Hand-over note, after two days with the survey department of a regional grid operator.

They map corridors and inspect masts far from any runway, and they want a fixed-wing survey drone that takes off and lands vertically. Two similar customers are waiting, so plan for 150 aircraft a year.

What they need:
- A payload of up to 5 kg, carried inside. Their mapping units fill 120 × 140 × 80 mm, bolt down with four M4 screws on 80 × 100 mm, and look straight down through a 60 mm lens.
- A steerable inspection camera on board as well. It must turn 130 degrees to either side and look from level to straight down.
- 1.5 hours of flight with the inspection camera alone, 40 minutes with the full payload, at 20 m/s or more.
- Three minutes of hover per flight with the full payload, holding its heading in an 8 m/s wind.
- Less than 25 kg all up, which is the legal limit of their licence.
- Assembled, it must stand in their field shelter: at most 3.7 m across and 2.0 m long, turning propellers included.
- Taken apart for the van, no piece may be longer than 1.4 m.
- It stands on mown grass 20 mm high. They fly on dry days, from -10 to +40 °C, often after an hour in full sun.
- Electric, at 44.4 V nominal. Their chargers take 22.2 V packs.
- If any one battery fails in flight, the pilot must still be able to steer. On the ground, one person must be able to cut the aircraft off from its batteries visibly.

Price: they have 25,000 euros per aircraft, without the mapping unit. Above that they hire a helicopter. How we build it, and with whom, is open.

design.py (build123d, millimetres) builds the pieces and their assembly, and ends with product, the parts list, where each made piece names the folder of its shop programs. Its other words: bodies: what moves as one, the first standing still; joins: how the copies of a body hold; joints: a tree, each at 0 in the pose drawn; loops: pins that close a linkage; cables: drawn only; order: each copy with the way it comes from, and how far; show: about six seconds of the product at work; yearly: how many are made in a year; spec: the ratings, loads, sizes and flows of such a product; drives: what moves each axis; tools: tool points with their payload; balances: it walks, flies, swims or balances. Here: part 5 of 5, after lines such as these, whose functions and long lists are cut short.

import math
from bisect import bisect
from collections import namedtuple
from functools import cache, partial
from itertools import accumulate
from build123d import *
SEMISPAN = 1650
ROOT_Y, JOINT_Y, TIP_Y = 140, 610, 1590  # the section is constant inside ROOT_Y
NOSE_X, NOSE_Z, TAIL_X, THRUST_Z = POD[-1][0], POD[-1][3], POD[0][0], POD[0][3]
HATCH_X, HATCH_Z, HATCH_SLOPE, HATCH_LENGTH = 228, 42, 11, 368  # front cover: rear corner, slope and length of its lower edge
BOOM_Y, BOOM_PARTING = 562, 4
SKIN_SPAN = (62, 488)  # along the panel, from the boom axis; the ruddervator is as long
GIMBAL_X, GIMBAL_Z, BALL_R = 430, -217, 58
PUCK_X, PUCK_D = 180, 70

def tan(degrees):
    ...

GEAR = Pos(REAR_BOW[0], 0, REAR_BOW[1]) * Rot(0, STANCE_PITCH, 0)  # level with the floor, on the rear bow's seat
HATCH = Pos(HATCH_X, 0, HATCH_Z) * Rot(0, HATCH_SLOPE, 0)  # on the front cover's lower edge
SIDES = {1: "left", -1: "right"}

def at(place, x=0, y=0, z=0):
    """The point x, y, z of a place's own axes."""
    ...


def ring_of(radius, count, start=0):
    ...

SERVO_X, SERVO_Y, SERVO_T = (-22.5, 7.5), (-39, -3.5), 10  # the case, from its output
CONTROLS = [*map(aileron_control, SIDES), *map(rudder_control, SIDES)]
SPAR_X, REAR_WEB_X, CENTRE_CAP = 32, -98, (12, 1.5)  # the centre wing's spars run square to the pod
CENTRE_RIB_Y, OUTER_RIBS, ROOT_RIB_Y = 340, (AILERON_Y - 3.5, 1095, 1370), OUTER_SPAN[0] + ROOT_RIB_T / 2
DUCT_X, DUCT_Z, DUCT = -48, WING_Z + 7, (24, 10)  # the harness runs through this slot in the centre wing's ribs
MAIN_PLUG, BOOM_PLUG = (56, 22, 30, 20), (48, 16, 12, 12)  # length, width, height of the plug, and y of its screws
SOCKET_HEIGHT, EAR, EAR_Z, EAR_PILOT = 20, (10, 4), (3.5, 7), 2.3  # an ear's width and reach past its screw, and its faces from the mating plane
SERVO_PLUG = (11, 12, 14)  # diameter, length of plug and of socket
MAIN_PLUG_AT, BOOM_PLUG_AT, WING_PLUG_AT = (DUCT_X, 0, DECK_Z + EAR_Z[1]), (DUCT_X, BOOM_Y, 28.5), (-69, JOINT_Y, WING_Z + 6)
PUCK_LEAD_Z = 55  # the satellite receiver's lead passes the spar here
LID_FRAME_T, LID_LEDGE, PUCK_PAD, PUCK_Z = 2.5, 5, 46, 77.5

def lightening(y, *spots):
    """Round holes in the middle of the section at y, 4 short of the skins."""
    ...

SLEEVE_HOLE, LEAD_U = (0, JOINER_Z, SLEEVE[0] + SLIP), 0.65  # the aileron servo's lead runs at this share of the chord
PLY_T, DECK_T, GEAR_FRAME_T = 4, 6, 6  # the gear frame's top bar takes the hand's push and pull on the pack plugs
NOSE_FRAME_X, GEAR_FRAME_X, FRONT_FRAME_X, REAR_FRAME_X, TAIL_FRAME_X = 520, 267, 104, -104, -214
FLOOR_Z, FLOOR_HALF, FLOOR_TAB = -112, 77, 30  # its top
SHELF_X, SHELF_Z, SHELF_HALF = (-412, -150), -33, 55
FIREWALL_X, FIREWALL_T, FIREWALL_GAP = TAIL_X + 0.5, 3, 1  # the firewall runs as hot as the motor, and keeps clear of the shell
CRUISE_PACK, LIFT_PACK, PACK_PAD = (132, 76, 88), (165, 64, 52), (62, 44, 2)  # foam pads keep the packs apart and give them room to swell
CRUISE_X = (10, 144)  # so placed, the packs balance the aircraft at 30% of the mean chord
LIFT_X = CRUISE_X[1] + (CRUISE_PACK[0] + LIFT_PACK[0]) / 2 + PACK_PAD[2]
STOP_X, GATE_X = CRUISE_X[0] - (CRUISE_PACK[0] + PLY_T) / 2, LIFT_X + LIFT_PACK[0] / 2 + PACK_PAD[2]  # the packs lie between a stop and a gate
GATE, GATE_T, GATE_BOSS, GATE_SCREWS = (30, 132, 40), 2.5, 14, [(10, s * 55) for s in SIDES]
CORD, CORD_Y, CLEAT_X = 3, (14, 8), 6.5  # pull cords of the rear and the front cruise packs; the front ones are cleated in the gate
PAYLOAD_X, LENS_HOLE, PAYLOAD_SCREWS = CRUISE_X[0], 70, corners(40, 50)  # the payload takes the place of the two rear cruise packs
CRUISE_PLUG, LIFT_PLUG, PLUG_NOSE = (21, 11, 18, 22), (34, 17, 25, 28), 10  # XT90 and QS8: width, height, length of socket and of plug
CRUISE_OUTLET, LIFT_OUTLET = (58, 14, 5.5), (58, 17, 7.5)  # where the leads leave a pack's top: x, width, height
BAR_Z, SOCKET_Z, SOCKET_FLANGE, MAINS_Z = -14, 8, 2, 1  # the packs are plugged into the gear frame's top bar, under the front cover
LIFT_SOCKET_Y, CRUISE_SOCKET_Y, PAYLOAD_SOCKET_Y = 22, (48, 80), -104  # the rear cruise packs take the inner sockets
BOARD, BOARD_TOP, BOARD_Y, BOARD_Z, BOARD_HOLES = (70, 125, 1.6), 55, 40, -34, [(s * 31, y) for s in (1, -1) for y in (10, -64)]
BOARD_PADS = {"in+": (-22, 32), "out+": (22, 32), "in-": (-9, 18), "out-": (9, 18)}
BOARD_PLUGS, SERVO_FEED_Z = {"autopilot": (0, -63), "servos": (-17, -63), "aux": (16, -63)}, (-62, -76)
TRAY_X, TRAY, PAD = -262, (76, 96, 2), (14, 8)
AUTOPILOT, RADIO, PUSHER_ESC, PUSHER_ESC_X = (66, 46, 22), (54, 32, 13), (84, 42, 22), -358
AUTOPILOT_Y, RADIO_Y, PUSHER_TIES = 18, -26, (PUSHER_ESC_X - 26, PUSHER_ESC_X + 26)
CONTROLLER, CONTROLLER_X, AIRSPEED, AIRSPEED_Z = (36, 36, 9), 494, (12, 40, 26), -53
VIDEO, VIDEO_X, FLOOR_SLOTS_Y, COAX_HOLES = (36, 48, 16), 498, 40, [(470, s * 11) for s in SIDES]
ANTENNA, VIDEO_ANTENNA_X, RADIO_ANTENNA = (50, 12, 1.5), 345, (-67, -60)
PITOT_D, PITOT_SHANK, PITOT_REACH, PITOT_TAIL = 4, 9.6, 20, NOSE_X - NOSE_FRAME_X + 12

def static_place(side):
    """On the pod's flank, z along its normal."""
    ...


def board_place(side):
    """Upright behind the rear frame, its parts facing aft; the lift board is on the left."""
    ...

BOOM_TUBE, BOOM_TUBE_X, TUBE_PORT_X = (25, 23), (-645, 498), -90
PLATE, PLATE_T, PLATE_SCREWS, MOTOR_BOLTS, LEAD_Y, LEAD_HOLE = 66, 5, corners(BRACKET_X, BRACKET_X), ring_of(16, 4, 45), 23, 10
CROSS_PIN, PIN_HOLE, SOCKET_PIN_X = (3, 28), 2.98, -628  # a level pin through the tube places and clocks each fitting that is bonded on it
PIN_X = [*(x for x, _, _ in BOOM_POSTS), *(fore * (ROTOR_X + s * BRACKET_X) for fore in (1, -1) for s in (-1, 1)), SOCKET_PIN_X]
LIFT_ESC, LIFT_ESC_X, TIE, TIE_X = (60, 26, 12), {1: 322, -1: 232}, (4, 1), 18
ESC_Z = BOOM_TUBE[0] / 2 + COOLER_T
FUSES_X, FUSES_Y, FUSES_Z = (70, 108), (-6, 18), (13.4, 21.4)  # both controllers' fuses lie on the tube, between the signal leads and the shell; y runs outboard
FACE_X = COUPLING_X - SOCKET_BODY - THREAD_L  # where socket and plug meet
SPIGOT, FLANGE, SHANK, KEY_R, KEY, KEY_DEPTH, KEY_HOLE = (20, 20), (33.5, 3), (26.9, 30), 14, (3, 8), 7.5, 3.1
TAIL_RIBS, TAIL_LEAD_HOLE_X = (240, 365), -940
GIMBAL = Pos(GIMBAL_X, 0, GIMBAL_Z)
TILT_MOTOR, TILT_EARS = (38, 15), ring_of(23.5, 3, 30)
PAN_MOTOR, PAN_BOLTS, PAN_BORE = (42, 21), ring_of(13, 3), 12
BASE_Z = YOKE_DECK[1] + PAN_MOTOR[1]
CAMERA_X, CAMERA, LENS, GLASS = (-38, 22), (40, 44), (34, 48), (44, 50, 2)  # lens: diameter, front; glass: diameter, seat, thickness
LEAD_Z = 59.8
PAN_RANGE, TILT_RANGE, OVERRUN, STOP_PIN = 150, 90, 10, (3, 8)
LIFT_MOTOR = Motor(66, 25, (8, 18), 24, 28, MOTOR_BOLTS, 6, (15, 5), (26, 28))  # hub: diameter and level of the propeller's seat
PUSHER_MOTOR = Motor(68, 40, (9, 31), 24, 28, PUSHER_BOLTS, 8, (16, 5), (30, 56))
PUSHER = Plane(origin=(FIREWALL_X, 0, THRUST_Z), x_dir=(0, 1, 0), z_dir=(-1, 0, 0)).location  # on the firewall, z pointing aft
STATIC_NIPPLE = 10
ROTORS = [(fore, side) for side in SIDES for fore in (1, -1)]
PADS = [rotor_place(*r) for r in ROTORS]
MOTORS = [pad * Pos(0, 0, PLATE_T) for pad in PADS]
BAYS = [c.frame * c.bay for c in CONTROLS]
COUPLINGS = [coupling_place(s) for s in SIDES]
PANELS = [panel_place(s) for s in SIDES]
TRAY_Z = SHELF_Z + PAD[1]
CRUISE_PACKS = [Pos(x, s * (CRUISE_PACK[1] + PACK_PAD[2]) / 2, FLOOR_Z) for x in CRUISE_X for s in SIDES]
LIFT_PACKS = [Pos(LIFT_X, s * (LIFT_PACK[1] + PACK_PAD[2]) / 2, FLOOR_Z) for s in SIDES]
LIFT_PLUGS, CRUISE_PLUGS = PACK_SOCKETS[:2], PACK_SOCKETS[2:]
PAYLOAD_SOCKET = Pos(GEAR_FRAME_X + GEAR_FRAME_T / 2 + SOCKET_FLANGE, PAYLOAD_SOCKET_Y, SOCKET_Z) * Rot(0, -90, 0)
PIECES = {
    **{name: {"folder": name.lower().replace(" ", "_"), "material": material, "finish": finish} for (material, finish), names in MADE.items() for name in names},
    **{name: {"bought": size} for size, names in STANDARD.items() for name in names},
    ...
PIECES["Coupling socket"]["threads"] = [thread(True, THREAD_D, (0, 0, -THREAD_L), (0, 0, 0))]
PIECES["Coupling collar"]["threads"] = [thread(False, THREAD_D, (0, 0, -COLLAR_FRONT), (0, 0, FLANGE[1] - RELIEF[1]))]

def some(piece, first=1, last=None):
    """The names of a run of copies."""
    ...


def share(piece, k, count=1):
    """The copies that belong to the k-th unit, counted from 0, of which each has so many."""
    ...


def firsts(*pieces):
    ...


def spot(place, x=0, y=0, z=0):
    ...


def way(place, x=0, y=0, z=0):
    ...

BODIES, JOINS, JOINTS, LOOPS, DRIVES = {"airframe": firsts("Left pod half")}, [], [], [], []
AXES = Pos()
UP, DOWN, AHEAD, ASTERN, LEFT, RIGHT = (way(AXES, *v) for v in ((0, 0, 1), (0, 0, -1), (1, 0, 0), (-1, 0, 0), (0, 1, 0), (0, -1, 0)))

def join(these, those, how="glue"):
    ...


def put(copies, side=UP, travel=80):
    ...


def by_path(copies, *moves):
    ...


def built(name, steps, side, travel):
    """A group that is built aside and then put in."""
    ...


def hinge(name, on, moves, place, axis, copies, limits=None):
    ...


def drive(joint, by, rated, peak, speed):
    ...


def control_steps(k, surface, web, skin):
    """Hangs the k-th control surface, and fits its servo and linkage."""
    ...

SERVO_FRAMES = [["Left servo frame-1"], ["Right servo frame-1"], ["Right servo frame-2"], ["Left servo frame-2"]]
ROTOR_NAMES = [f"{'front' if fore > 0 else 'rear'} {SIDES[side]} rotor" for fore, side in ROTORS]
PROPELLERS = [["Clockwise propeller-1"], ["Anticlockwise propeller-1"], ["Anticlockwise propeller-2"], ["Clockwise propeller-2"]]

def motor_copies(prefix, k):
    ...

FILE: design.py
def pod_steps():
    halves, frames = firsts("Left pod half", "Right pod half"), firsts("Rear frame", "Front frame", "Gear frame", "Nose frame")
    large, small = lambda a, b: some("Large hardpoint", a, b), lambda a, b: some("Small hardpoint", a, b)
    tapes = firsts("Tail keel tape", "Rear keel tape", "Middle keel tape", "Front keel tape", "Nose keel tape", "Nose top tape")
    rails, points, ports, inserts = some("Pack rail", 1, 4), some("Deck hardpoint", 1, 4), some("Static port", 1, 2), some("Seat insert", 1, 4)
    sockets = some("Lift socket", 1, 2) + some("Cruise socket", 1, 4) + firsts("Payload socket")
    join(halves[:1], halves[1:] + ports[:1])
    join(halves[1:], ports[1:])
    join(halves, frames + tapes + firsts("Tail frame", "Firewall seat", "Wing deck", "Front sill", "Rear sill", "Gimbal doubler", "Rear gear doubler", "Front gear doubler", "Rear gear pad", "Front gear pad"))
    for host, pieces in [("Battery floor", frames + small(17, 20) + firsts("Pack stop")), ("Wing deck", frames[:2] + points), ("Rear frame", small(9, 16)), ("Nose frame", firsts("Pitot probe")),
                         ("Pack stop", rails), ("Front frame", rails), ("Gear frame", rails + sockets), ("Rear gear doubler", large(1, 4) + firsts("Tail frame")),
                         ("Front gear doubler", large(5, 8) + firsts("Gear frame")), ("Shelf", firsts("Tail frame", "Firewall seat") + small(7, 8)),
                         ("Front sill", small(1, 2)), ("Rear sill", small(3, 6) + firsts("Tail frame")), ("Firewall", some("Cable bush", 5))]:
        join(firsts(host), pieces)
    for host, pieces in [("Battery floor", firsts("Gimbal controller", "Video transmitter", "Antenna")), ("Nose frame", firsts("Airspeed module")), ("Shelf", some("Gel pad", 1, 4)),
                         ("Avionics tray", some("Gel pad", 1, 4) + firsts("Autopilot", "Data radio")), ("Tail frame", some("Antenna", 2))]:
        join(firsts(host), pieces)  # double-sided tape, not epoxy, so that they peel off
    join(some("Shelf tie", 1, 2), firsts("Shelf", "Pusher controller"), "tie")
    join(firsts("Firewall seat"), inserts, "press")  # melted in with a hot tip
    deck = [put(firsts("Wing deck")), put(points, DOWN), put(firsts("Main plug")), put(some("Connector screw", 1, 2))]
    cabin = [put(firsts("Battery floor")), put(frames[1:2], ASTERN, 240), put(frames[:1], ASTERN), put(frames[2:3], AHEAD, 280), put(firsts("Pack stop")), put(rails, AHEAD, 340), put(sockets, AHEAD, 40),
             put(frames[3:], AHEAD), put(firsts("Video transmitter"), UP, 140), put(firsts("Airspeed module"), ASTERN, 40), put(small(17, 20) + firsts("Gimbal controller", "Antenna"), DOWN),
             *built("deck", deck, UP, 80), put(small(9, 16), ASTERN), put(some("Power board", 1, 2), ASTERN), put(some("Board screw", 1, 8), ASTERN),
             *built("front doubler", [put(firsts("Front gear doubler")), put(large(5, 8), way(GEAR, z=1))], DOWN, 80)]
    bay = [put(firsts("Shelf")), put(small(7, 8)), put(firsts("Pusher controller"), DOWN), {"put": some("Shelf tie", 1, 2), "in_place": "tied"}, put(some("Gel pad", 1, 4)), put(firsts("Avionics tray")), put(firsts("Autopilot", "Data radio")),
           put(firsts("Tail frame"), AHEAD, 120), put(some("Antenna", 2), ASTERN, 20), *built("rear doubler", [put(firsts("Rear gear doubler")), put(large(1, 4), way(GEAR, z=1))], DOWN, 80),
           *built("rear sill", [put(firsts("Rear sill")), put(small(3, 6), DOWN)], UP, 80)]
    sill = [put(firsts("Front sill")), put(small(1, 2), way(HATCH, z=-1))]
    pusher = [put(firsts("Firewall seat")), put(inserts, ASTERN), put(firsts("Firewall"), ASTERN), put(some("Seat screw", 1, 4), ASTERN), put(motor_copies("Pusher", 0), ASTERN),
              put(some("Firewall screw", 1, 4) + some("Cable bush", 5), AHEAD)]
    left, right = ([put([half]), put([port], way(static_place(side), z=-1), 20)] for half, port, side in zip(halves, ports, SIDES))
    return [*left, put(tapes, RIGHT, 40), *built("cabin", cabin, RIGHT, 320), *built("rear bay", bay, RIGHT, 320), *built("front sill", sill, RIGHT, 320), put(firsts("Gimbal doubler"), RIGHT, 320),
            *built("pusher drive", pusher, RIGHT, 220), *built("right half", right, RIGHT, 220), put(firsts("Pitot probe"), AHEAD, 200), put(firsts("Rear gear pad", "Front gear pad"), way(GEAR, z=-1)),
            put(some("Leg bow", 1, 2), way(GEAR, z=-1)), put(some("Bow screw", 1, 8), way(GEAR, z=-1)), put(firsts("Vent cover", "Payload cover"), DOWN, 140),
            put(some("Vent screw", 1, 2) + some("Payload cover screw", 1, 2), DOWN, 140)]


def gimbal_steps():
    ball = firsts("Camera rear shell", "Zoom camera", "Camera front shell", "Camera window", "Tilt rotor", "Tilt axle", "Tilt bearing inner ring") + some("Shell screw", 1, 4)
    yoke = firsts("Gimbal yoke", "Pan rotor", "Tilt stator", "Tilt bearing outer ring") + some("Yoke screw", 1, 3) + some("Gimbal cheek", 1, 2) + some("Cheek screw", 1, 12) + some("Tilt motor screw", 1, 3)
    pan_stop, tilt_stop = some("Stop pin", 1), some("Stop pin", 2)
    hinge("gimbal pan", "airframe", "yoke", GIMBAL, (0, 0, 1), yoke + tilt_stop, [-PAN_RANGE, PAN_RANGE])
    hinge("gimbal tilt", "yoke", "camera", GIMBAL, (0, 1, 0), ball, [-TILT_RANGE, TILT_RANGE])
    drive("gimbal pan", firsts("Pan stator", "Pan rotor"), 0.1, 0.2, 60)
    drive("gimbal tilt", firsts("Tilt stator", "Tilt rotor"), 0.06, 0.12, 60)
    join(firsts("Camera front shell"), firsts("Camera window"))
    join(firsts("Gimbal base"), some("Cable bush", 6))
    join(firsts("Gimbal base"), pan_stop, "press")
    join(firsts("Gimbal yoke"), tilt_stop)
    join(firsts("Camera rear shell"), firsts("Zoom camera", "Tilt axle", "Tilt rotor"))
    join(firsts("Tilt bearing outer ring"), firsts("Gimbal yoke"))
    join(firsts("Tilt bearing inner ring"), firsts("Tilt axle"), "press")
    camera = [put(ball[:1]), put(ball[1:2], AHEAD, 110), put(ball[2:3], AHEAD, 110), put(some("Shell screw", 1, 4), ASTERN), put(ball[3:4], AHEAD)]
    mount = [put(firsts("Pan stator", "Pan rotor")), put(some("Yoke screw", 1, 3), DOWN, 140), *built("base", [put(firsts("Gimbal base")), put(pan_stop)], UP, 80),
             put(some("Base screw", 1, 3) + some("Cable bush", 6)), put(some("Damper", 1, 4)), put(some("Base screw", 4, 7), DOWN, 12)]
    # The bearing is pressed onto the axle at the bench, by its inner ring, with the axle's flange on the anvil; the pair then slides into the yoke's seat and the camera's hub, in epoxy
    pivot = [put(firsts("Tilt axle")), put(firsts("Tilt bearing outer ring", "Tilt bearing inner ring"), LEFT)]
    steps = [put(yoke[:1]), *mount, *built("camera", camera, DOWN, 140), *built("tilt pivot", pivot, RIGHT, 80), put(tilt_stop, RIGHT),
             put(firsts("Tilt stator", "Tilt rotor"), LEFT), put(some("Tilt motor screw", 1, 3), LEFT)]
    for k, side in enumerate((LEFT, RIGHT)):
        steps += [put(share("Gimbal cheek", k), side), put(share("Cheek screw", k, 6), side)]
    return [*built("gimbal", steps, DOWN, 160), put(some("Floor screw", 1, 4), UP, 220)]


def pack_steps():
    """The packs go into the finished aircraft through the front opening and slide aft between the rails. They are plugged in last, and the front cover is hooked on."""
    steps, pads = [], lambda a, b=None: some("Pack pad", a, b)
    for row, (kind, k, packs) in enumerate([("Cruise", 0, CRUISE_PACKS[:2]), ("Cruise", 1, CRUISE_PACKS[2:]), ("Lift", 0, LIFT_PACKS)]):
        for n, (name, pack) in enumerate(zip(share(f"{kind} pack", k, 2), packs)):
            padding = [put(share("Pack pad", row, 2), RIGHT)] * (n == 0) + [put(pads(7 + 2 * row + n), AHEAD)] * (row < 2)
            join([name], [pad for step in padding for pad in step["put"]])
            slide = max(LIFT_X + 12 - pack.position.X, 0) * (row < 2)  # until it is out from under the rails; then it is lifted over the gimbal's screws
            moves = [(slide, 0, 0)] * bool(slide) + [(0, 0, 3), (380 - pack.position.X - slide, 0, 0), (0, 0, 220)]
            steps += [{"group": f"padded {name}", "steps": [put([name]), *padding]}] * bool(padding)
            steps.append(by_path([f"@padded {name}" if padding else name], *moves))
    plugs, strap = some("Lift plug", 1, 2) + some("Cruise plug", 1, 4), firsts("Lift strap")
    join(strap, some("Lift pack", 1, 2) + firsts("Battery floor"), "tie")  # closed by hook and loop
    join(some("Cruise pack", 1, 4), firsts("Battery floor"), "rests")  # shut in by stop, rails and lift packs; the front pair is also corded to the gate
    join(firsts("Pack gate"), pads(11, 12))
    JOINS.extend([plug.replace("plug", "socket"), plug, "press"] for plug in plugs)  # held by its spring contacts, and pulled by hand
    steps += [{"put": strap, "in_place": "tied"}, *built("gate", [put(firsts("Pack gate")), put(pads(11, 12), ASTERN)], UP, 220), put(some("Gate screw", 1, 2), UP, 220), put(plugs, AHEAD, PLUG_NOSE + 4)]
    posts, cover = some("Long post", 1, 2), way(HATCH, z=1)
    join(firsts("Cover frame"), firsts("Front cover") + posts)
    join(firsts("Front cover"), firsts("Cover tongue"))
    lid = [put(firsts("Front cover")), *(put(firsts(piece), way(HATCH, z=-1)) for piece in ("Cover tongue", "Cover frame")), put(posts, cover)]
    hooked = {"put": ["@front cover"], "turn": {"at": spot(HATCH, HATCH_LENGTH, 0, 36), "axis": LEFT, "angle": 8}, "path": [way(HATCH, x=-12), way(HATCH, z=120)]}
    return [*steps, {"group": "front cover", "steps": lid}, hooked, put(some("Front cover screw", 1, 2), cover)]


def centre_wing_steps():
    skins, caps, webs = firsts("Centre lower skin", "Centre upper skin"), firsts("Centre lower cap", "Centre upper cap"), firsts("Centre spar", "Centre rear web")
    ribs, boxes, posts = some("Pod rib", 1, 4) + some("Centre rib", 1, 2), firsts("Left boom rib", "Right boom rib"), some("Front wing post", 1, 2) + some("Rear wing post", 1, 2)
    pillars, blocks = some("Long pillar", 1, 2) + some("Middle pillar", 1, 4) + some("Short pillar", 1, 2), some("Torque block", 1, 2) + some("Centre block", 1, 2)
    core, stops, tapes = firsts("Torque tube"), some("Joiner stop", 1, 2), firsts("Left centre tape", "Right centre tape")
    JOINS.extend([a, b, "glue"] for a, b in (*zip(posts, ribs), *zip(posts + boxes + boxes, pillars), *zip(blocks[:2] + blocks, ribs)))
    join(skins[:1], skins[1:])
    join(skins, tapes)
    join(skins[:1] + webs[:1], ribs + boxes)
    join(skins[1:], ribs[2:] + boxes)
    join(caps + blocks, webs[:1])
    join(webs[1:], ribs + boxes)
    join(core, ribs + boxes + blocks + stops)
    join(firsts("Socket bridge"), ribs[:2])
    join(firsts("Wing cover frame"), skins[1:])
    join(firsts("Satellite receiver"), firsts("Wing cover"))  # double-sided tape
    stringers, ends = [], []
    for k, side in enumerate((LEFT, RIGHT)):
        own = [copy for name in ("Nose", "Front", "Middle", "Rear") for copy in share(f"{name} stringer", k)]
        join(share("Centre rib", k), own)
        join([boxes[k]], share("Servo socket", k))
        stringers += own
        ends += [put([stops[k]], side, 300), put(share("Servo socket", k), side)]
    frame = [put(webs[:1]), put(caps[:1], DOWN), put(ribs + boxes), put(posts), put(blocks), put(firsts("Socket bridge")), put(webs[1:] + stringers, DOWN), put(caps[1:]), put(core, LEFT, 1250), *ends, put(pillars)]
    top = [put(skins[1:]), put(firsts("Wing cover frame"), DOWN)]
    sockets = [put(firsts("Main socket") + some("Boom socket", 1, 2), DOWN), put([screw for k in (1, 3, 5) for screw in share("Connector screw", k, 2)], DOWN)]
    steps = [put(skins[:1]), put(tapes), *built("centre frame", frame, UP, 80), *built("centre top", top, UP, 80), *sockets, put(firsts("Wing cover")), put(some("Wing cover screw", 1, 4)), put(firsts("Satellite receiver"))]
    return [*built("centre wing", steps, UP, 120), put(some("Front wing screw", 1, 2) + some("Rear wing screw", 1, 2))]


def outer_wing_steps(k, side):
    name, out, inward = SIDES[side].title(), way(AXES, y=side), way(AXES, y=-side)
    skins, tip = firsts(f"{name} lower skin", f"{name} upper skin"), firsts(f"{name} wing tip")
    spar, rear, lower, upper, root, inner, middle, outer, tongue, dowel, plug = (share(p, k) for p in (
        "Outer spar", "Outer rear web", "Outer lower cap", "Outer upper cap", "Root rib", "Inner rib", "Middle rib", "Outer rib", "Lock tongue", "Wing dowel", "Servo plug"))
    sleeve, block, ribs, lining = share("Joiner sleeve", k), share("Sleeve block", k), inner + middle + outer, firsts(f"{name} wing tape")
    stringers = [share(f"{length} stringer", k) for length in ("Long", "Root", "Tip")]
    join(skins[:1], skins[1:])
    join(skins, root + ribs + tip + lining)
    join(spar, lower + upper + ribs + block)
    for one, crossed in zip(stringers, (ribs, inner, outer)):
        join(one, crossed)
    join(rear, ribs)
    join(root, spar + rear + sleeve + tongue + dowel + plug)
    join(sleeve, inner + block)
    join(inner, block)
    frame = [put(spar), put(lower, DOWN), put(ribs), put(block), put(sum(stringers, rear), DOWN), put(upper), put(sleeve, inward, 300),
             *built(f"{SIDES[side]} root", [put(root), put(tongue, out), put(dowel + plug, inward)], inward, 80)]
    steps = [put(skins[:1]), put(SERVO_FRAMES[k] + lining), *built(f"{SIDES[side]} wing frame", frame, UP, 80), put(tip), put(skins[1:]), *control_steps(k, firsts(f"{name} inner aileron", f"{name} outer aileron"), rear, skins[:1])]
    return [put(share("Wing joiner", k), out, 320), *built(f"{SIDES[side]} wing", steps, out, 320), put(share("Lock screw", k))]


def boom_steps(k, side):
    core, belly, back = share("Boom tube", k), share("Boom belly", k), firsts(f"{SIDES[side].title()} boom back")
    cradles, points, socket = share("Boom cradle", k, 3), share("Boom hardpoint", k, 2), share("Coupling socket", k)
    fittings, pins, strips = points + share("Motor bracket", k, 4) + socket, share("Cross pin", k, len(PIN_X)), share("Left lap strip", k) + share("Right lap strip", k)
    join(core, fittings + share("Plug saddle", k) + share("Fuse pair", k))
    join(core, cradles)  # bedded in polymer sealant, not epoxy, so that the shell can grow and shrink along the carbon tube
    JOINS.extend([fitting, pin, "press"] for fitting, pin in zip(fittings, pins))
    join(belly, cradles + strips)
    join(back, strips)  # bonded with a polymer sealant that a blade parts; with both motor plates off, the back then lifts away from the controllers
    join(socket, share("Servo socket", k + 2))
    join(socket, share("Coupling key", k), "press")
    steps, motors = [put(core), put(points[:1], AHEAD, 480), put(points[1:], ASTERN, 580)], []
    for n, end in ((2 * k, AHEAD), (2 * k + 1, ASTERN)):
        up, down, cooler, controller = way(PADS[n], z=1), way(PADS[n], z=-1), share("Cooler", n), share("Lift controller", n)
        join(share("Motor plate", n), share("Cable bush", n))
        join(cooler, controller)  # with an adhesive that conducts heat
        join(share("Cable tie", n, 2), core + controller, "tie")
        steps += [*(put([bracket], end, 240) for bracket in share("Motor bracket", n, 2)), put(cooler), put(controller), {"put": share("Cable tie", n, 2), "in_place": "tied"}]
        unit = [put(share("Motor plate", n)), put(motor_copies("Lift", n), up), put(share("Motor screw", n, 4) + share("Cable bush", n), down)]
        motors += [*built(f"{ROTOR_NAMES[n]} motor", unit, up, 80), put(share("Plate screw", n, 4), up)]
    coupling = [put(socket), put(share("Servo socket", k + 2), AHEAD, 90), put(share("Coupling key", k), ASTERN)]
    shell = [put(belly), put(cradles), put(strips)]
    steps += [*built(f"{SIDES[side]} coupling", coupling, ASTERN, 80), put(pins, LEFT, 40), *built(f"{SIDES[side]} belly", shell, DOWN, 80),
              put(share("Plug saddle", k) + share("Fuse pair", k)), put(share("Boom plug", k)), put(share("Connector screw", 2 * k + 2, 2)), put(back), *motors]
    return [*built(f"{SIDES[side]} boom", steps, DOWN, 120), put(share("Front boom screw", k) + share("Rear boom screw", k))]


def tail_half_steps(k, side):
    name, place = SIDES[side].title(), PANELS[k]
    skins, top = firsts(f"{name} tail inner skin") + share("Tail outer skin", k), firsts(f"{name} tail top")
    cone, spar, rear, core, plug = (share(p, k) for p in ("Tail cone", "Tail spar", "Tail web", "Tail tube", "Coupling plug"))
    ribs, along, outer = share("Tail rib", k, 2), way(place, y=1), way(place, z=-side)
    join(skins[:1], skins[1:])
    join(skins, cone + ribs + top + share("Tail tape", k))
    join(spar + rear, cone + ribs + top)
    join(core, cone + plug)
    join(plug, share("Servo plug", k + 2))
    inner = [put(skins[:1]), put(SERVO_FRAMES[k + 2] + share("Tail tape", k), outer)]
    collar = [put(share("Coupling collar", k)), {"put": share("Collar ring", k), "in_place": "opened"}]  # the ring is folded and springs into its groove
    return [put(cone), put(spar, along, 520), *(put([r], along, 320) for r in ribs), put(top, along), put(rear, ASTERN), *built(f"{SIDES[side]} tail skin", inner, way(place, z=side), 40), put(skins[1:], outer, 40),
            put(core, AHEAD), *built(f"{SIDES[side]} collar", collar, AHEAD, 80), put(plug, AHEAD), put(share("Servo plug", k + 2), AHEAD), *control_steps(k + 2, firsts(f"{name} ruddervator"), rear, skins[:1])]


def tail_steps():
    join(firsts("Left tail top"), firsts("Tail joiner"))
    join(firsts("Left tail top"), firsts("Tail insert"), "press")  # melted in with a hot tip
    steps = [*tail_half_steps(0, 1), put(firsts("Tail insert")), put(firsts("Tail joiner"), RIGHT), *built("right tail half", tail_half_steps(1, -1), RIGHT, 80), put(firsts("Tail screw"))]
    return built("tail", steps, ASTERN, 120)


def closing_steps():
    """The rear cover and the propellers go on while the aircraft has no packs."""
    join(firsts("Rear cover"), some("Short post", 1, 4))
    steps = [*built("rear cover", [put(firsts("Rear cover")), put(some("Short post", 1, 4))], UP, 120), put(some("Rear cover screw", 1, 4))]
    for n, (name, (fore, side)) in enumerate(zip(ROTOR_NAMES, ROTORS)):
        turning = [PROPELLERS[n], share("Propeller cap", n), share("Propeller screw", n, 2)]
        hinge(name, "airframe", name, MOTORS[n], (0, 0, -fore * side), share("Lift bell", n) + sum(turning, []))
        drive(name, share("Lift stator", n) + share("Lift bell", n), 1.7, 2.8, 5400 * 6)
        steps += [put(copies, way(PADS[n], z=1)) for copies in turning]
    turning = firsts("Pusher propeller", "Pusher washer", "Pusher nut")
    hinge("pusher", "airframe", "pusher", PUSHER, (0, 0, 1), firsts("Pusher bell") + turning)  # anticlockwise from behind, so that its drag tightens the nut
    drive("pusher", firsts("Pusher stator", "Pusher bell"), 1.8, 3, 7000 * 6)
    return steps + [put([copy], ASTERN) for copy in turning]


ORDER = [*pod_steps(), *gimbal_steps(), *centre_wing_steps(), *outer_wing_steps(0, 1), *outer_wing_steps(1, -1), *boom_steps(0, 1), *boom_steps(1, -1), *tail_steps(), *closing_steps(), *pack_steps()]


# ---------------------------------------------------------------- harness

RED, DARK, GREY, HOSE, PHASES = "red rubber", "black rubber", "grey rubber", "#d8dde0 rubber", ("#d8b520 rubber", "#2a5cb8 rubber", "black rubber")
AWG8, AWG10, AWG12, AWG14, AWG22, LOOM, SIGNAL, FINE, COAX = 6.2, 5.4, 4.4, 3.4, 1.3, 4, 2.5, 2, 1.3
CABLES = []


def cable(d, finish, *points, bodies=()):
    """A lead through corner points, each rounded to 3.4 diameters. bodies names what carries the last points."""
    points = [Vector(p) for p in points]
    runs = [(b - a).normalized() for a, b in zip(points, points[1:])]
    carriers = ["airframe"] * (len(points) - len(bodies)) + list(bodies)
    through = [(carriers[0], points[0], runs[0])]
    for body, p, before, after in zip(carriers[1:], points[1:], runs, runs[1:]):
        reach = max(3.4 * d * tan(before.get_angle(after) / 2), 2)
        through += [(body, p - before * reach, before), (body, p + after * reach, after)]
    through.append((carriers[-1], points[-1], runs[-1]))
    CABLES.append({"d": d, "finish": finish, "through": [[body, spot(AXES, *p), way(AXES, *run)] for body, p, run in through]})


def servo_lead(abreast, *points):
    """Minus, plus and signal, side by side along the direction abreast."""
    for k, finish in enumerate((DARK, RED, "white rubber"), -1):
        cable(AWG22, finish, *(Vector(p) + Vector(abreast) * k * (AWG22 + 0.1) for p in points))


def board_pad(side, name, z=0.0, pads=BOARD_PADS):
    return at(board_place(side), *pads[name], z)


def from_pad(side, name, run):
    """The two first points of a lead that is soldered in a board's pad; a positive run leaves aft."""
    return [board_pad(side, name, BOARD[2] * (run > 0)), board_pad(side, name, run)]


def from_video(k):
    """The first points of a coaxial lead from the video transmitter, down through the floor."""
    (x, y), z = COAX_HOLES[k], FLOOR_Z + VIDEO[2] / 2
    return [(VIDEO_X - VIDEO[0] / 2, y, z), (x, y, z), (x, y, FLOOR_Z - PLY_T - 2.5)]


def from_pole(place, size, pole, run):
    """The two first points of a lead that is soldered in a pack's plug (a positive run) or its socket; pole 1 is plus."""
    end = size[3] if run > 0 else -size[2]
    return [at(place, end + x, -pole * size[0] / 4) for x in (0, run)]

def pack_leads():
    """Each pack's own two leads, which come out with it. The cruise packs' lie on top of them, and loop up to their plugs ahead of the gear frame."""
    for k, side in enumerate(SIDES):
        for pole, finish in ((1, RED), (-1, DARK)):
            outer = pole * side > 0  # the upper pole's lead makes the outer loop
            plug = from_pole(LIFT_PLUGS[k], LIFT_PLUG, pole, 22 + 7.5 * outer)
            start = at(LIFT_PACKS[k], LIFT_OUTLET[0], side * (8 * outer - 4), LIFT_PACK[2] + LIFT_OUTLET[2] / 2)
            cable(AWG8, finish, start, (plug[1].X, start.Y, start.Z), *plug[::-1])
            for n in (k, k + 2):
                plug, level = from_pole(CRUISE_PLUGS[n], CRUISE_PLUG, pole, 16 + 6 * outer), -28 - 5 * outer
                start = at(CRUISE_PACKS[n], CRUISE_OUTLET[0], side * (2.5 - 5 * outer), CRUISE_PACK[2] + CRUISE_OUTLET[2] / 2)
                lane = [(x, start.Y - side * 13, start.Z) for x in (150, 214)] if n < 2 else [(214, start.Y, start.Z)]
                cable(AWG12, finish, start, *[(90, start.Y, start.Z)] * (n < 2), *lane, (256, plug[1].Y, level), (plug[1].X, plug[1].Y, level), *plug[::-1])
        # Pull cords. The front pack's is drawn taut over the lift pack into the gate, so that neither slides aft when the rear packs are out
        top = FLOOR_Z + CRUISE_PACK[2] + CORD / 2
        cleated = [(CRUISE_X[1] + CRUISE_PACK[0] / 2 + 2, top), (GATE_X + 2, FLOOR_Z + LIFT_PACK[2] + CORD / 2), (GATE_X + CLEAT_X + 1, FLOOR_Z + GATE[2] - GATE_T)]
        for start, y, run in zip(CRUISE_X, CORD_Y, ([(GEAR_FRAME_X + 20, top)], cleated)):
            cable(CORD, "black fabric", *((x, side * y, z) for x, z in [(start + 45, top), *run]))


def mains():
    """Behind the sockets: a link joins each left and right cruise pack in series, two links join the lift strings abreast, and the upper poles lead to the boards."""
    into = lambda side, name, run: from_pad(side, name, -run)[::-1]
    pairs = [(AWG8, LIFT_PLUG, LIFT_PLUGS, 22), (AWG12, CRUISE_PLUG, CRUISE_PLUGS[:2], 40), (AWG12, CRUISE_PLUG, CRUISE_PLUGS[2:], 48)]
    plus = [[(-20, 62, -2), *into(1, "in+", 40)], [(62, 32, 8), (14, -22, 8), (-50, -22, -2), *into(-1, "in+", 22)], [(50, 54, 8), (0, -16, 8), (-50, -16, -2), *into(-1, "in+", 22)]]
    minus = [[(55, -10, -16), *into(1, "in-", 58)], [(20, -31, -16), *into(-1, "in-", 22)], [(40, -52, -3), (-20, -37, -16), *into(-1, "in-", 22)]]
    for (d, size, (left, right), run), to_plus, to_minus in zip(pairs, plus, minus):
        links = [(RED, 1, 1, run), (DARK, -1, -1, run + 6.5)] if size == LIFT_PLUG else [(RED, -1, 1, run)]  # the lift links cross, one behind the other
        for finish, one, other, reach in links:
            cable(d, finish, *from_pole(left, size, one, -reach), *from_pole(right, size, other, -reach)[::-1])
        for finish, place, pole, aft in ((RED, left, 1, to_plus), (DARK, right, -1, to_minus)):
            y = place.position.Y
            cable(d, finish, *from_pole(place, size, pole, -60), (FRONT_FRAME_X + 26, y, MAINS_Z), (FRONT_FRAME_X - 16, y, MAINS_Z), *aft)


def power_leads():
    back, foot = DUCT_X - MAIN_PLUG[0] / 2, MAIN_PLUG_AT[2] - MAIN_PLUG[2]
    nose, esc_z = PUSHER_ESC_X + PUSHER_ESC[0] / 2, SHELF_Z - PLY_T - PUSHER_ESC[2] / 2
    cable(AWG8, RED, *from_pad(1, "out+", -12), (back, 5, foot + 7))
    cable(AWG8, DARK, *from_pad(1, "out-", -12), (DUCT_X - 12, 34, foot + 6), (DUCT_X - 12, MAIN_PLUG[1] / 2, foot + 6))
    for k, (side, z) in enumerate(zip(SIDES, SERVO_FEED_Z)):  # both servo rails of each board, in four cores
        plug, x = board_pad(side, "servos", BOARD[2] + 16, BOARD_PLUGS), back + 4 + 6 * k
        cable(4.5, GREY, plug, (-156, plug.Y, plug.Z), (-156, 0, z), (x, 0, z), (x, -4, foot))
    cable(AWG10, RED, *from_pad(-1, "out+", 26), (-160, -64, -62), (-200, -12, -66), (-280, -10, esc_z), (nose, -10, esc_z))
    cable(AWG10, DARK, *from_pad(-1, "out-", 22), (-136, -44, -76), (-196, 8, -76), (-280, 10, esc_z), (nose, 10, esc_z))
    for finish, (y, z) in zip(PHASES, ring_of(2.35, 3, 90)):
        level = THRUST_Z - LEAD_Y + z
        cable(LOOM, finish, (nose - PUSHER_ESC[0], 3 * y, esc_z), (-416, 2 * y, esc_z + z), (-452, y, level), (FIREWALL_X - PUSHER_MOTOR.stack[0] + 2, y, level))


def pod_signals():
    front, back, level = TRAY_X + AUTOPILOT[0] / 2, TRAY_X - AUTOPILOT[0] / 2, TRAY_Z + TRAY[2]
    cable(6, GREY, (front, 4, level + 15), (-150, 0, -6), (-98, 0, -6), (DUCT_X - MAIN_PLUG[0] / 2, -5, 4))
    for side, y in ((1, 22), (-1, 10)):
        plug = board_pad(side, "autopilot", BOARD[2] + 6, BOARD_PLUGS)
        cable(3, GREY, plug, (-128, plug.Y, plug.Z), (-144, plug.Y - 2, -50), (-144, plug.Y - 2, level + 5), (-190, y, level + 5), (front, y, level + 5))
    cable(SIGNAL, GREY, (back, 6, level + 6), (back - 14, 6, level + 6), (back - 14, RADIO_Y, level + 6), (TRAY_X - RADIO[0] / 2, RADIO_Y, level + 6))
    cable(SIGNAL, GREY, (back, 24, level + 14), (-340, 6, level + 14), (-346, 4, SHELF_Z - PLY_T))
    x, (y, z) = TAIL_FRAME_X - PLY_T / 2 - ANTENNA[2] / 2, RADIO_ANTENNA
    cable(COAX, DARK, (TRAY_X + 17, RADIO_Y - RADIO[1] / 2, level + 6), (TRAY_X + 17, y, level + 6), (x - 0.5, y, level + 2), (x, y, z + ANTENNA[0] / 2))
    # The leads to the nose are taped along the flanks, outside the packs' way
    flank = lambda side, z: [(-150, side * 94, z), (GEAR_FRAME_X + 12, side * 94, z), (452, side * 86, z - 24)]
    under = FLOOR_Z - PLY_T - CONTROLLER[2] / 2
    controller = lambda side: [(CONTROLLER_X - 2, side * y, z) for y, z in ((FLOOR_SLOTS_Y + 2, -82), (FLOOR_SLOTS_Y, under), (CONTROLLER[1] / 2, under))]
    cable(3, GREY, (front, 36, level + 17), (-190, 36, level + 17), *flank(1, -24), (NOSE_FRAME_X - 8, AIRSPEED[1] / 2, AIRSPEED_Z + 6))
    cable(3, GREY, (front, 30, level + 11), (-190, 30, level + 11), *flank(1, -32), *controller(1))
    aux, socket = board_pad(-1, "aux", BOARD[2] + 8, BOARD_PLUGS), lambda z: [at(PAYLOAD_SOCKET, z, 0, SERVO_PLUG[2] + run) for run in (40, 0)]
    cable(3, RED, aux + Vector(0, 0, 1.6), (-131, aux.Y, aux.Z + 1.6), (-131, -94, -32), *flank(-1, -32)[1:], *controller(-1))
    cable(3, RED, aux - Vector(0, 0, 1.6), (-136, aux.Y, aux.Z - 1.6), (-136, -100, -25), (150, -100, -25), *socket(-2))
    cable(SIGNAL, GREY, (front, -3, level + 19), (-195, -8, level + 19), (-150, -100, MAINS_Z - 7), (60, PAYLOAD_SOCKET_Y, MAINS_Z), (130, PAYLOAD_SOCKET_Y, MAINS_Z), *socket(2))
    x = VIDEO_X + 7
    cable(FINE, RED, (x, -CONTROLLER[1] / 2, under), (x, -FLOOR_SLOTS_Y, under), (x, -FLOOR_SLOTS_Y, FLOOR_Z + VIDEO[2] / 2), (x, -VIDEO[1] / 2, FLOOR_Z + VIDEO[2] / 2))
    cable(COAX, DARK, *from_video(0), (VIDEO_ANTENNA_X + 45, COAX_HOLES[0][1], under + 2), (VIDEO_ANTENNA_X + ANTENNA[0] / 2, 3, FLOOR_Z - PLY_T - ANTENNA[2] / 2 - 0.1))
    cable(4, HOSE, (NOSE_X - PITOT_TAIL, 0, NOSE_Z), (488, 0, NOSE_Z), (488, 0, AIRSPEED_Z), (NOSE_FRAME_X - PLY_T / 2 - AIRSPEED[0], 0, AIRSPEED_Z))
    for side in SIDES:  # both static ports meet in the module's reference side, which cancels a side slip
        port, z = static_place(side), AIRSPEED_Z - 7
        cable(4, HOSE, at(port, z=-STATIC_NIPPLE), at(port, z=-STATIC_NIPPLE - 16), (NOSE_FRAME_X - 9, side * 46, z), (NOSE_FRAME_X - 9, side * AIRSPEED[1] / 2, z))


def gimbal_leads():
    start, level, r = CONTROLLER_X - CONTROLLER[0] / 2, FLOOR_Z - PLY_T - CONTROLLER[2] / 2, PAN_MOTOR[0] / 2
    down = lambda x, y, dz: [(start, y, level - dz), (GIMBAL_X + x, y, level - dz)]
    for finish, s in ((RED, 1), (GREY, -1)):  # each motor has a lead for its phases and one for its encoder
        y = 5.2 * s
        cable(FINE, finish, (start, y, level), (GIMBAL_X + 32, y, level), *(at(GIMBAL, x, 2 * s, BASE_Z - 5.5) for x in (32, r)))
        cable(FINE, finish, *down(1.1 * s, 1.5, 1.1 * s), *(at(GIMBAL, 1.1 * s, y, z) for y, z in ((1.5, LEAD_Z), (41, LEAD_Z), (41, TILT_MOTOR[0] / 2))), bodies=["yoke"] * 3)
    cable(FINE, DARK, *down(0, -1.5, 0), *(at(GIMBAL, 0, y, z) for y, z in ((-1.5, LEAD_Z), (-41, LEAD_Z), (-45, 0), (-CAMERA[0] / 2, 0))), bodies=["yoke"] * 3 + ["camera"])
    video = [at(GIMBAL, 1.9, y, z) for y, z in ((-1.5, LEAD_Z), (-41, LEAD_Z), (-45, 0), (-CAMERA[0] / 2, 0))]
    cable(COAX, DARK, *from_video(1), (GIMBAL_X + 1.9, -1.5, FLOOR_Z - PLY_T - 2), *video, bodies=["yoke"] * 3 + ["camera"])


def wing_leads(k, side):
    on = lambda *points: [(x, side * y, z) for x, y, z in points]
    (plug_x, _, plug_z), start, reach = WING_PLUG_AT, MAIN_PLUG[1] / 2, BOOM_Y - BOOM_PLUG[1] / 2
    for d, finish, dx in ((AWG10, RED, 7.3), (AWG10, DARK, 1.7), (LOOM, GREY, -3.2)):
        cable(d, finish, *on((DUCT_X + dx, start, DUCT_Z), (DUCT_X + dx, CENTRE_RIB_Y + 20, DUCT_Z), (DUCT_X + dx, reach, DUCT_Z + 1)))
    over = BOOM_PLUG_AT[2] + SOCKET_HEIGHT + 1.2  # the aileron's lead passes over the boom's socket
    servo_lead((1, 0, 0), *on((DUCT_X - 7.6, start, DUCT_Z), (DUCT_X - 7.6, 400, DUCT_Z), (DUCT_X - 7.6, 535, over), (DUCT_X - 7.6, BOOM_Y + 11, over), (plug_x, JOINT_Y - SERVO_PLUG[2] - 8, plug_z), (plug_x, JOINT_Y - SERVO_PLUG[2], plug_z)))
    holes = [(x, y, z) for y in OUTER_RIBS[:2] for x, z, _ in lightening(y, LEAD_U)]
    servo_lead((1, 0, 0), *on((plug_x, JOINT_Y + SERVO_PLUG[1], plug_z), *holes), at(BAYS[k], sum(SERVO_X) / 2, side * SERVO_Y[0]))


def boom_leads(k, side):
    on = lambda *points: [(x, side * (BOOM_Y + y), z) for x, y, z in points]  # y is outboard
    ahead, astern = (lambda fore: LIFT_ESC_X[fore] + LIFT_ESC[0] / 2), (lambda fore: LIFT_ESC_X[fore] - LIFT_ESC[0] / 2)
    plug, level, start = DUCT_X + BOOM_PLUG[0] / 2, ESC_Z + LIFT_ESC[2] / 2, BOOM_PLUG_AT[2] - 7.5
    out = lambda y, dz, run: [(plug + x, y, start + dz) for x in (0, run)]  # from the solder cups in the plug's front end
    for dz, z, run in ((-2.3, 5.5, [(ahead(-1) + 4, 17.7, 5.5), (astern(1), 9.5, level - 3)]), (2.3, 10.4, [(150, 17.7, 10.4), (astern(-1), 9.5, level - 3.5)])):
        cable(AWG12, DARK, *on(*out(5, dz, 6), (4, 16.7, z + 5), (36, 17.7, z), *run))
    beside = [(x, 16.6, 17.2) for x in (astern(-1) - 2, ahead(-1) + 4)]  # past the rear rotor's controller
    for dz, y, z, run in ((2.3, 15, 16.2, [(FUSES_X[1], 15, 17.2), *beside, (astern(1), 9.5, level + 3)]), (-2.3, 10, 17, [(FUSES_X[1], 5, 17), (150, 5, 17), (astern(-1), 5, level)])):
        cable(AWG12, RED, *on(*out(0.4, dz, 12), (36, y, z), (FUSES_X[0], y, z)))  # to the fuse, and on from it
        cable(AWG12, RED, *on(*run))
    cable(FINE, GREY, *on(*out(-4, -2, 6), (0, -9, 17), (150, -9, 17), (astern(-1), 0, level)))
    cable(FINE, GREY, *on(*out(-5, 1, 6), (0, -11, 20), (150, -11, 21), (astern(-1) - 8, -15.5, 20), (ahead(-1) + 4, -15.5, 20), (astern(1), -6, level)))
    for n, (finish, (dx, dy), lane) in enumerate(zip(PHASES, ring_of(2.1, 3), ((-15, 11.6), (-17.2, 7.6), (-17.6, 3.5)))):
        for fore, pad in ((1, PADS[2 * k]), (-1, PADS[2 * k + 1])):
            y, z = -side * (LEAD_Y + dy), -14 - 3.6 * (n - 1)
            rise = [at(pad, -fore * 60, y * 0.93, z), at(pad, dx * fore, y, z - 3), at(pad, dx * fore, y, PLATE_T + LIFT_MOTOR.stack[0] - 2)]
            run = [(ahead(1), -3 - 4 * n, level), (372, -10 - 3 * n, level - 3)] if fore > 0 else [(astern(-1), -3.8 - 3.6 * n, level - 2), (160, *lane), (-370, *lane)]
            cable(AWG14, finish, *on(*run), *rise)
    socket = FACE_X + SPIGOT[1] + SERVO_PLUG[2]  # in the tube, the tail servo's lead passes under the cross pins
    servo_lead((0, 1, 0), *on((DUCT_X - BOOM_PLUG[0] / 2, 0, start), (TUBE_PORT_X + 8, 0, start), (TUBE_PORT_X - 12, 0, -5), (SOCKET_PIN_X - 6, 0, -5), (socket + 10, 0, 0), (socket, 0, 0)))
    servo = at(BAYS[k + 2], sum(SERVO_X) / 2, -side * SERVO_Y[0])
    servo_lead(at(PANELS[k], z=1) - PANELS[k].position, at(COUPLINGS[k], z=SERVO_PLUG[1] - SPIGOT[1]), at(PANELS[k], TAIL_LEAD_HOLE_X), at(PANELS[k], TAIL_LEAD_HOLE_X, SKIN_SPAN[0] + 30), servo)


pack_leads()
mains()
power_leads()
pod_signals()
gimbal_leads()
cable(3.5, GREY, (PUCK_X, 0, PUCK_Z), (PUCK_X, 0, PUCK_LEAD_Z), (SPAR_X - 8, 0, PUCK_LEAD_Z), (4, 0, PUCK_LEAD_Z + 5.5), (DUCT_X + 8, 0, PUCK_LEAD_Z + 5.5), (DUCT_X + 8, 0, MAIN_PLUG_AT[2] + SOCKET_HEIGHT))
for number, hand in enumerate(SIDES):
    wing_leads(number, hand)
    boom_leads(number, hand)


def surfaces(roll, pitch, yaw):
    """Joint values for stick positions from -1 to 1."""
    return {c.name: c.throw * value - c.pose for c, value in zip(CONTROLS, (-roll, roll, pitch + yaw, pitch - yaw))}


def rotors(turns):
    return {name: 360 * turns for name in ROTOR_NAMES}


product = {
    "name": "Lift-plus-cruise VTOL survey drone, 3.3 m span",
    "yearly": 150,
    "pieces": PIECES,
    "bodies": BODIES,
    # Glue is epoxy. Pillars, sleeves, dowels, tongues and round plugs are bonded with the modules screwed together, which takes up the pieces' scatter.
    # Spar caps, webs, stringers and the torque tube are also bedded on the skins, and machine screws in metal are set with a threadlocker that spares ABS; neither is listed
    "joins": JOINS,
    "joints": JOINTS,
    "loops": LOOPS,
    "drives": DRIVES,
    # The payload bay, 132 x 154 x 88 at the centre of gravity, has four M4 holes, a lens hole over the payload cover, and the payload socket. For endurance it holds the two rear
    # cruise packs (3 kg), as drawn; with up to 5 kg of payload in their place the front pair flies alone, as one 44.4 V string of 16 Ah, and the pusher is held to 45 A.
    "tools": [{"on": "Battery floor-1", "at": spot(AXES, PAYLOAD_X, 0, FLOOR_Z), "payload_kg": 5}],
    "balances": True,
    # Rails, each through its own power board (shunt, monitor and three regulators):
    #   lift: two 44.4 V strings of 4 Ah abreast, each of two 6S packs, 90 A in hover, 105 A with the full payload, and 170 A for seconds, which either string can give alone;
    #     8 AWG to the main plug, 10 AWG to each boom, 12 AWG through an 80 A fuse to each 60 A controller
    #   cruise: the front and the rear pair of 6S 16 Ah packs, each a 44.4 V string, abreast; 15 A in cruise and 60 A peak; 12 AWG a string, 10 AWG to the 100 A pusher controller,
    #     and a branch fused at 2 A to the payload socket and the gimbal controller, which gives 12 V to both gimbal motors, the camera and the video transmitter
    #   avionics: 5.3 V, 4 A from each board to the autopilot's two inputs; it runs on either, and feeds radio, receiver and airspeed module
    #   servos: a left and a right rail of 5.8 V, 4 A, each for one aileron and one ruddervator servo of 2 A at stall. Both boards feed both rails through ideal diodes,
    #     in 18 AWG straight to the main plug, so that either set of packs alone steers the aircraft
    # Motors: each lift motor and the pusher has three phase leads from its own controller, which senses the rotor and brakes electrically; the autopilot's pulses reach the
    #   lift controllers and servos through the main loom and the wing, boom and tail plugs. The gimbal controller drives both gimbal motors and reads their encoders.
    # Sensors: satellite receiver on the main loom, airspeed and compass module on CAN with hoses to the pitot and both static ports, both power monitors on I2C.
    # Video: from the camera through the hollow tilt and pan axes to the video transmitter, which records it. Transmitter and data radio each have a dipole inside the shell.
    # Stop: the safety switch on the satellite receiver cuts the pulses to all motors; to isolate, the six pack plugs are pulled, right under the front cover.
    "cables": CABLES,
    "order": ORDER,
    "show": [
        {"move": {**surfaces(-1, -1, 0), "gimbal tilt": 30}, "seconds": 0.8},
        {"move": {**surfaces(0, 0, 0), **rotors(4), "gimbal pan": -60}, "seconds": 1.4, "steady": True},
        {"move": {**surfaces(0, 0.5, 0), **rotors(7), "pusher": 1080, "gimbal pan": 90, "gimbal tilt": 45}, "seconds": 1.6, "steady": True},
        {"move": {**surfaces(1, 0, 1), "pusher": 2160, "gimbal pan": 0, "gimbal tilt": 90}, "seconds": 1.2, "steady": True},
        {"move": {**surfaces(0, 0, 0), "pusher": 3240, "gimbal tilt": 0}, "seconds": 1, "steady": True},
    ],
    "spec": {"grams": 18000, "size": [2 * SEMISPAN, 1750, None], "volts": 44.4},
}
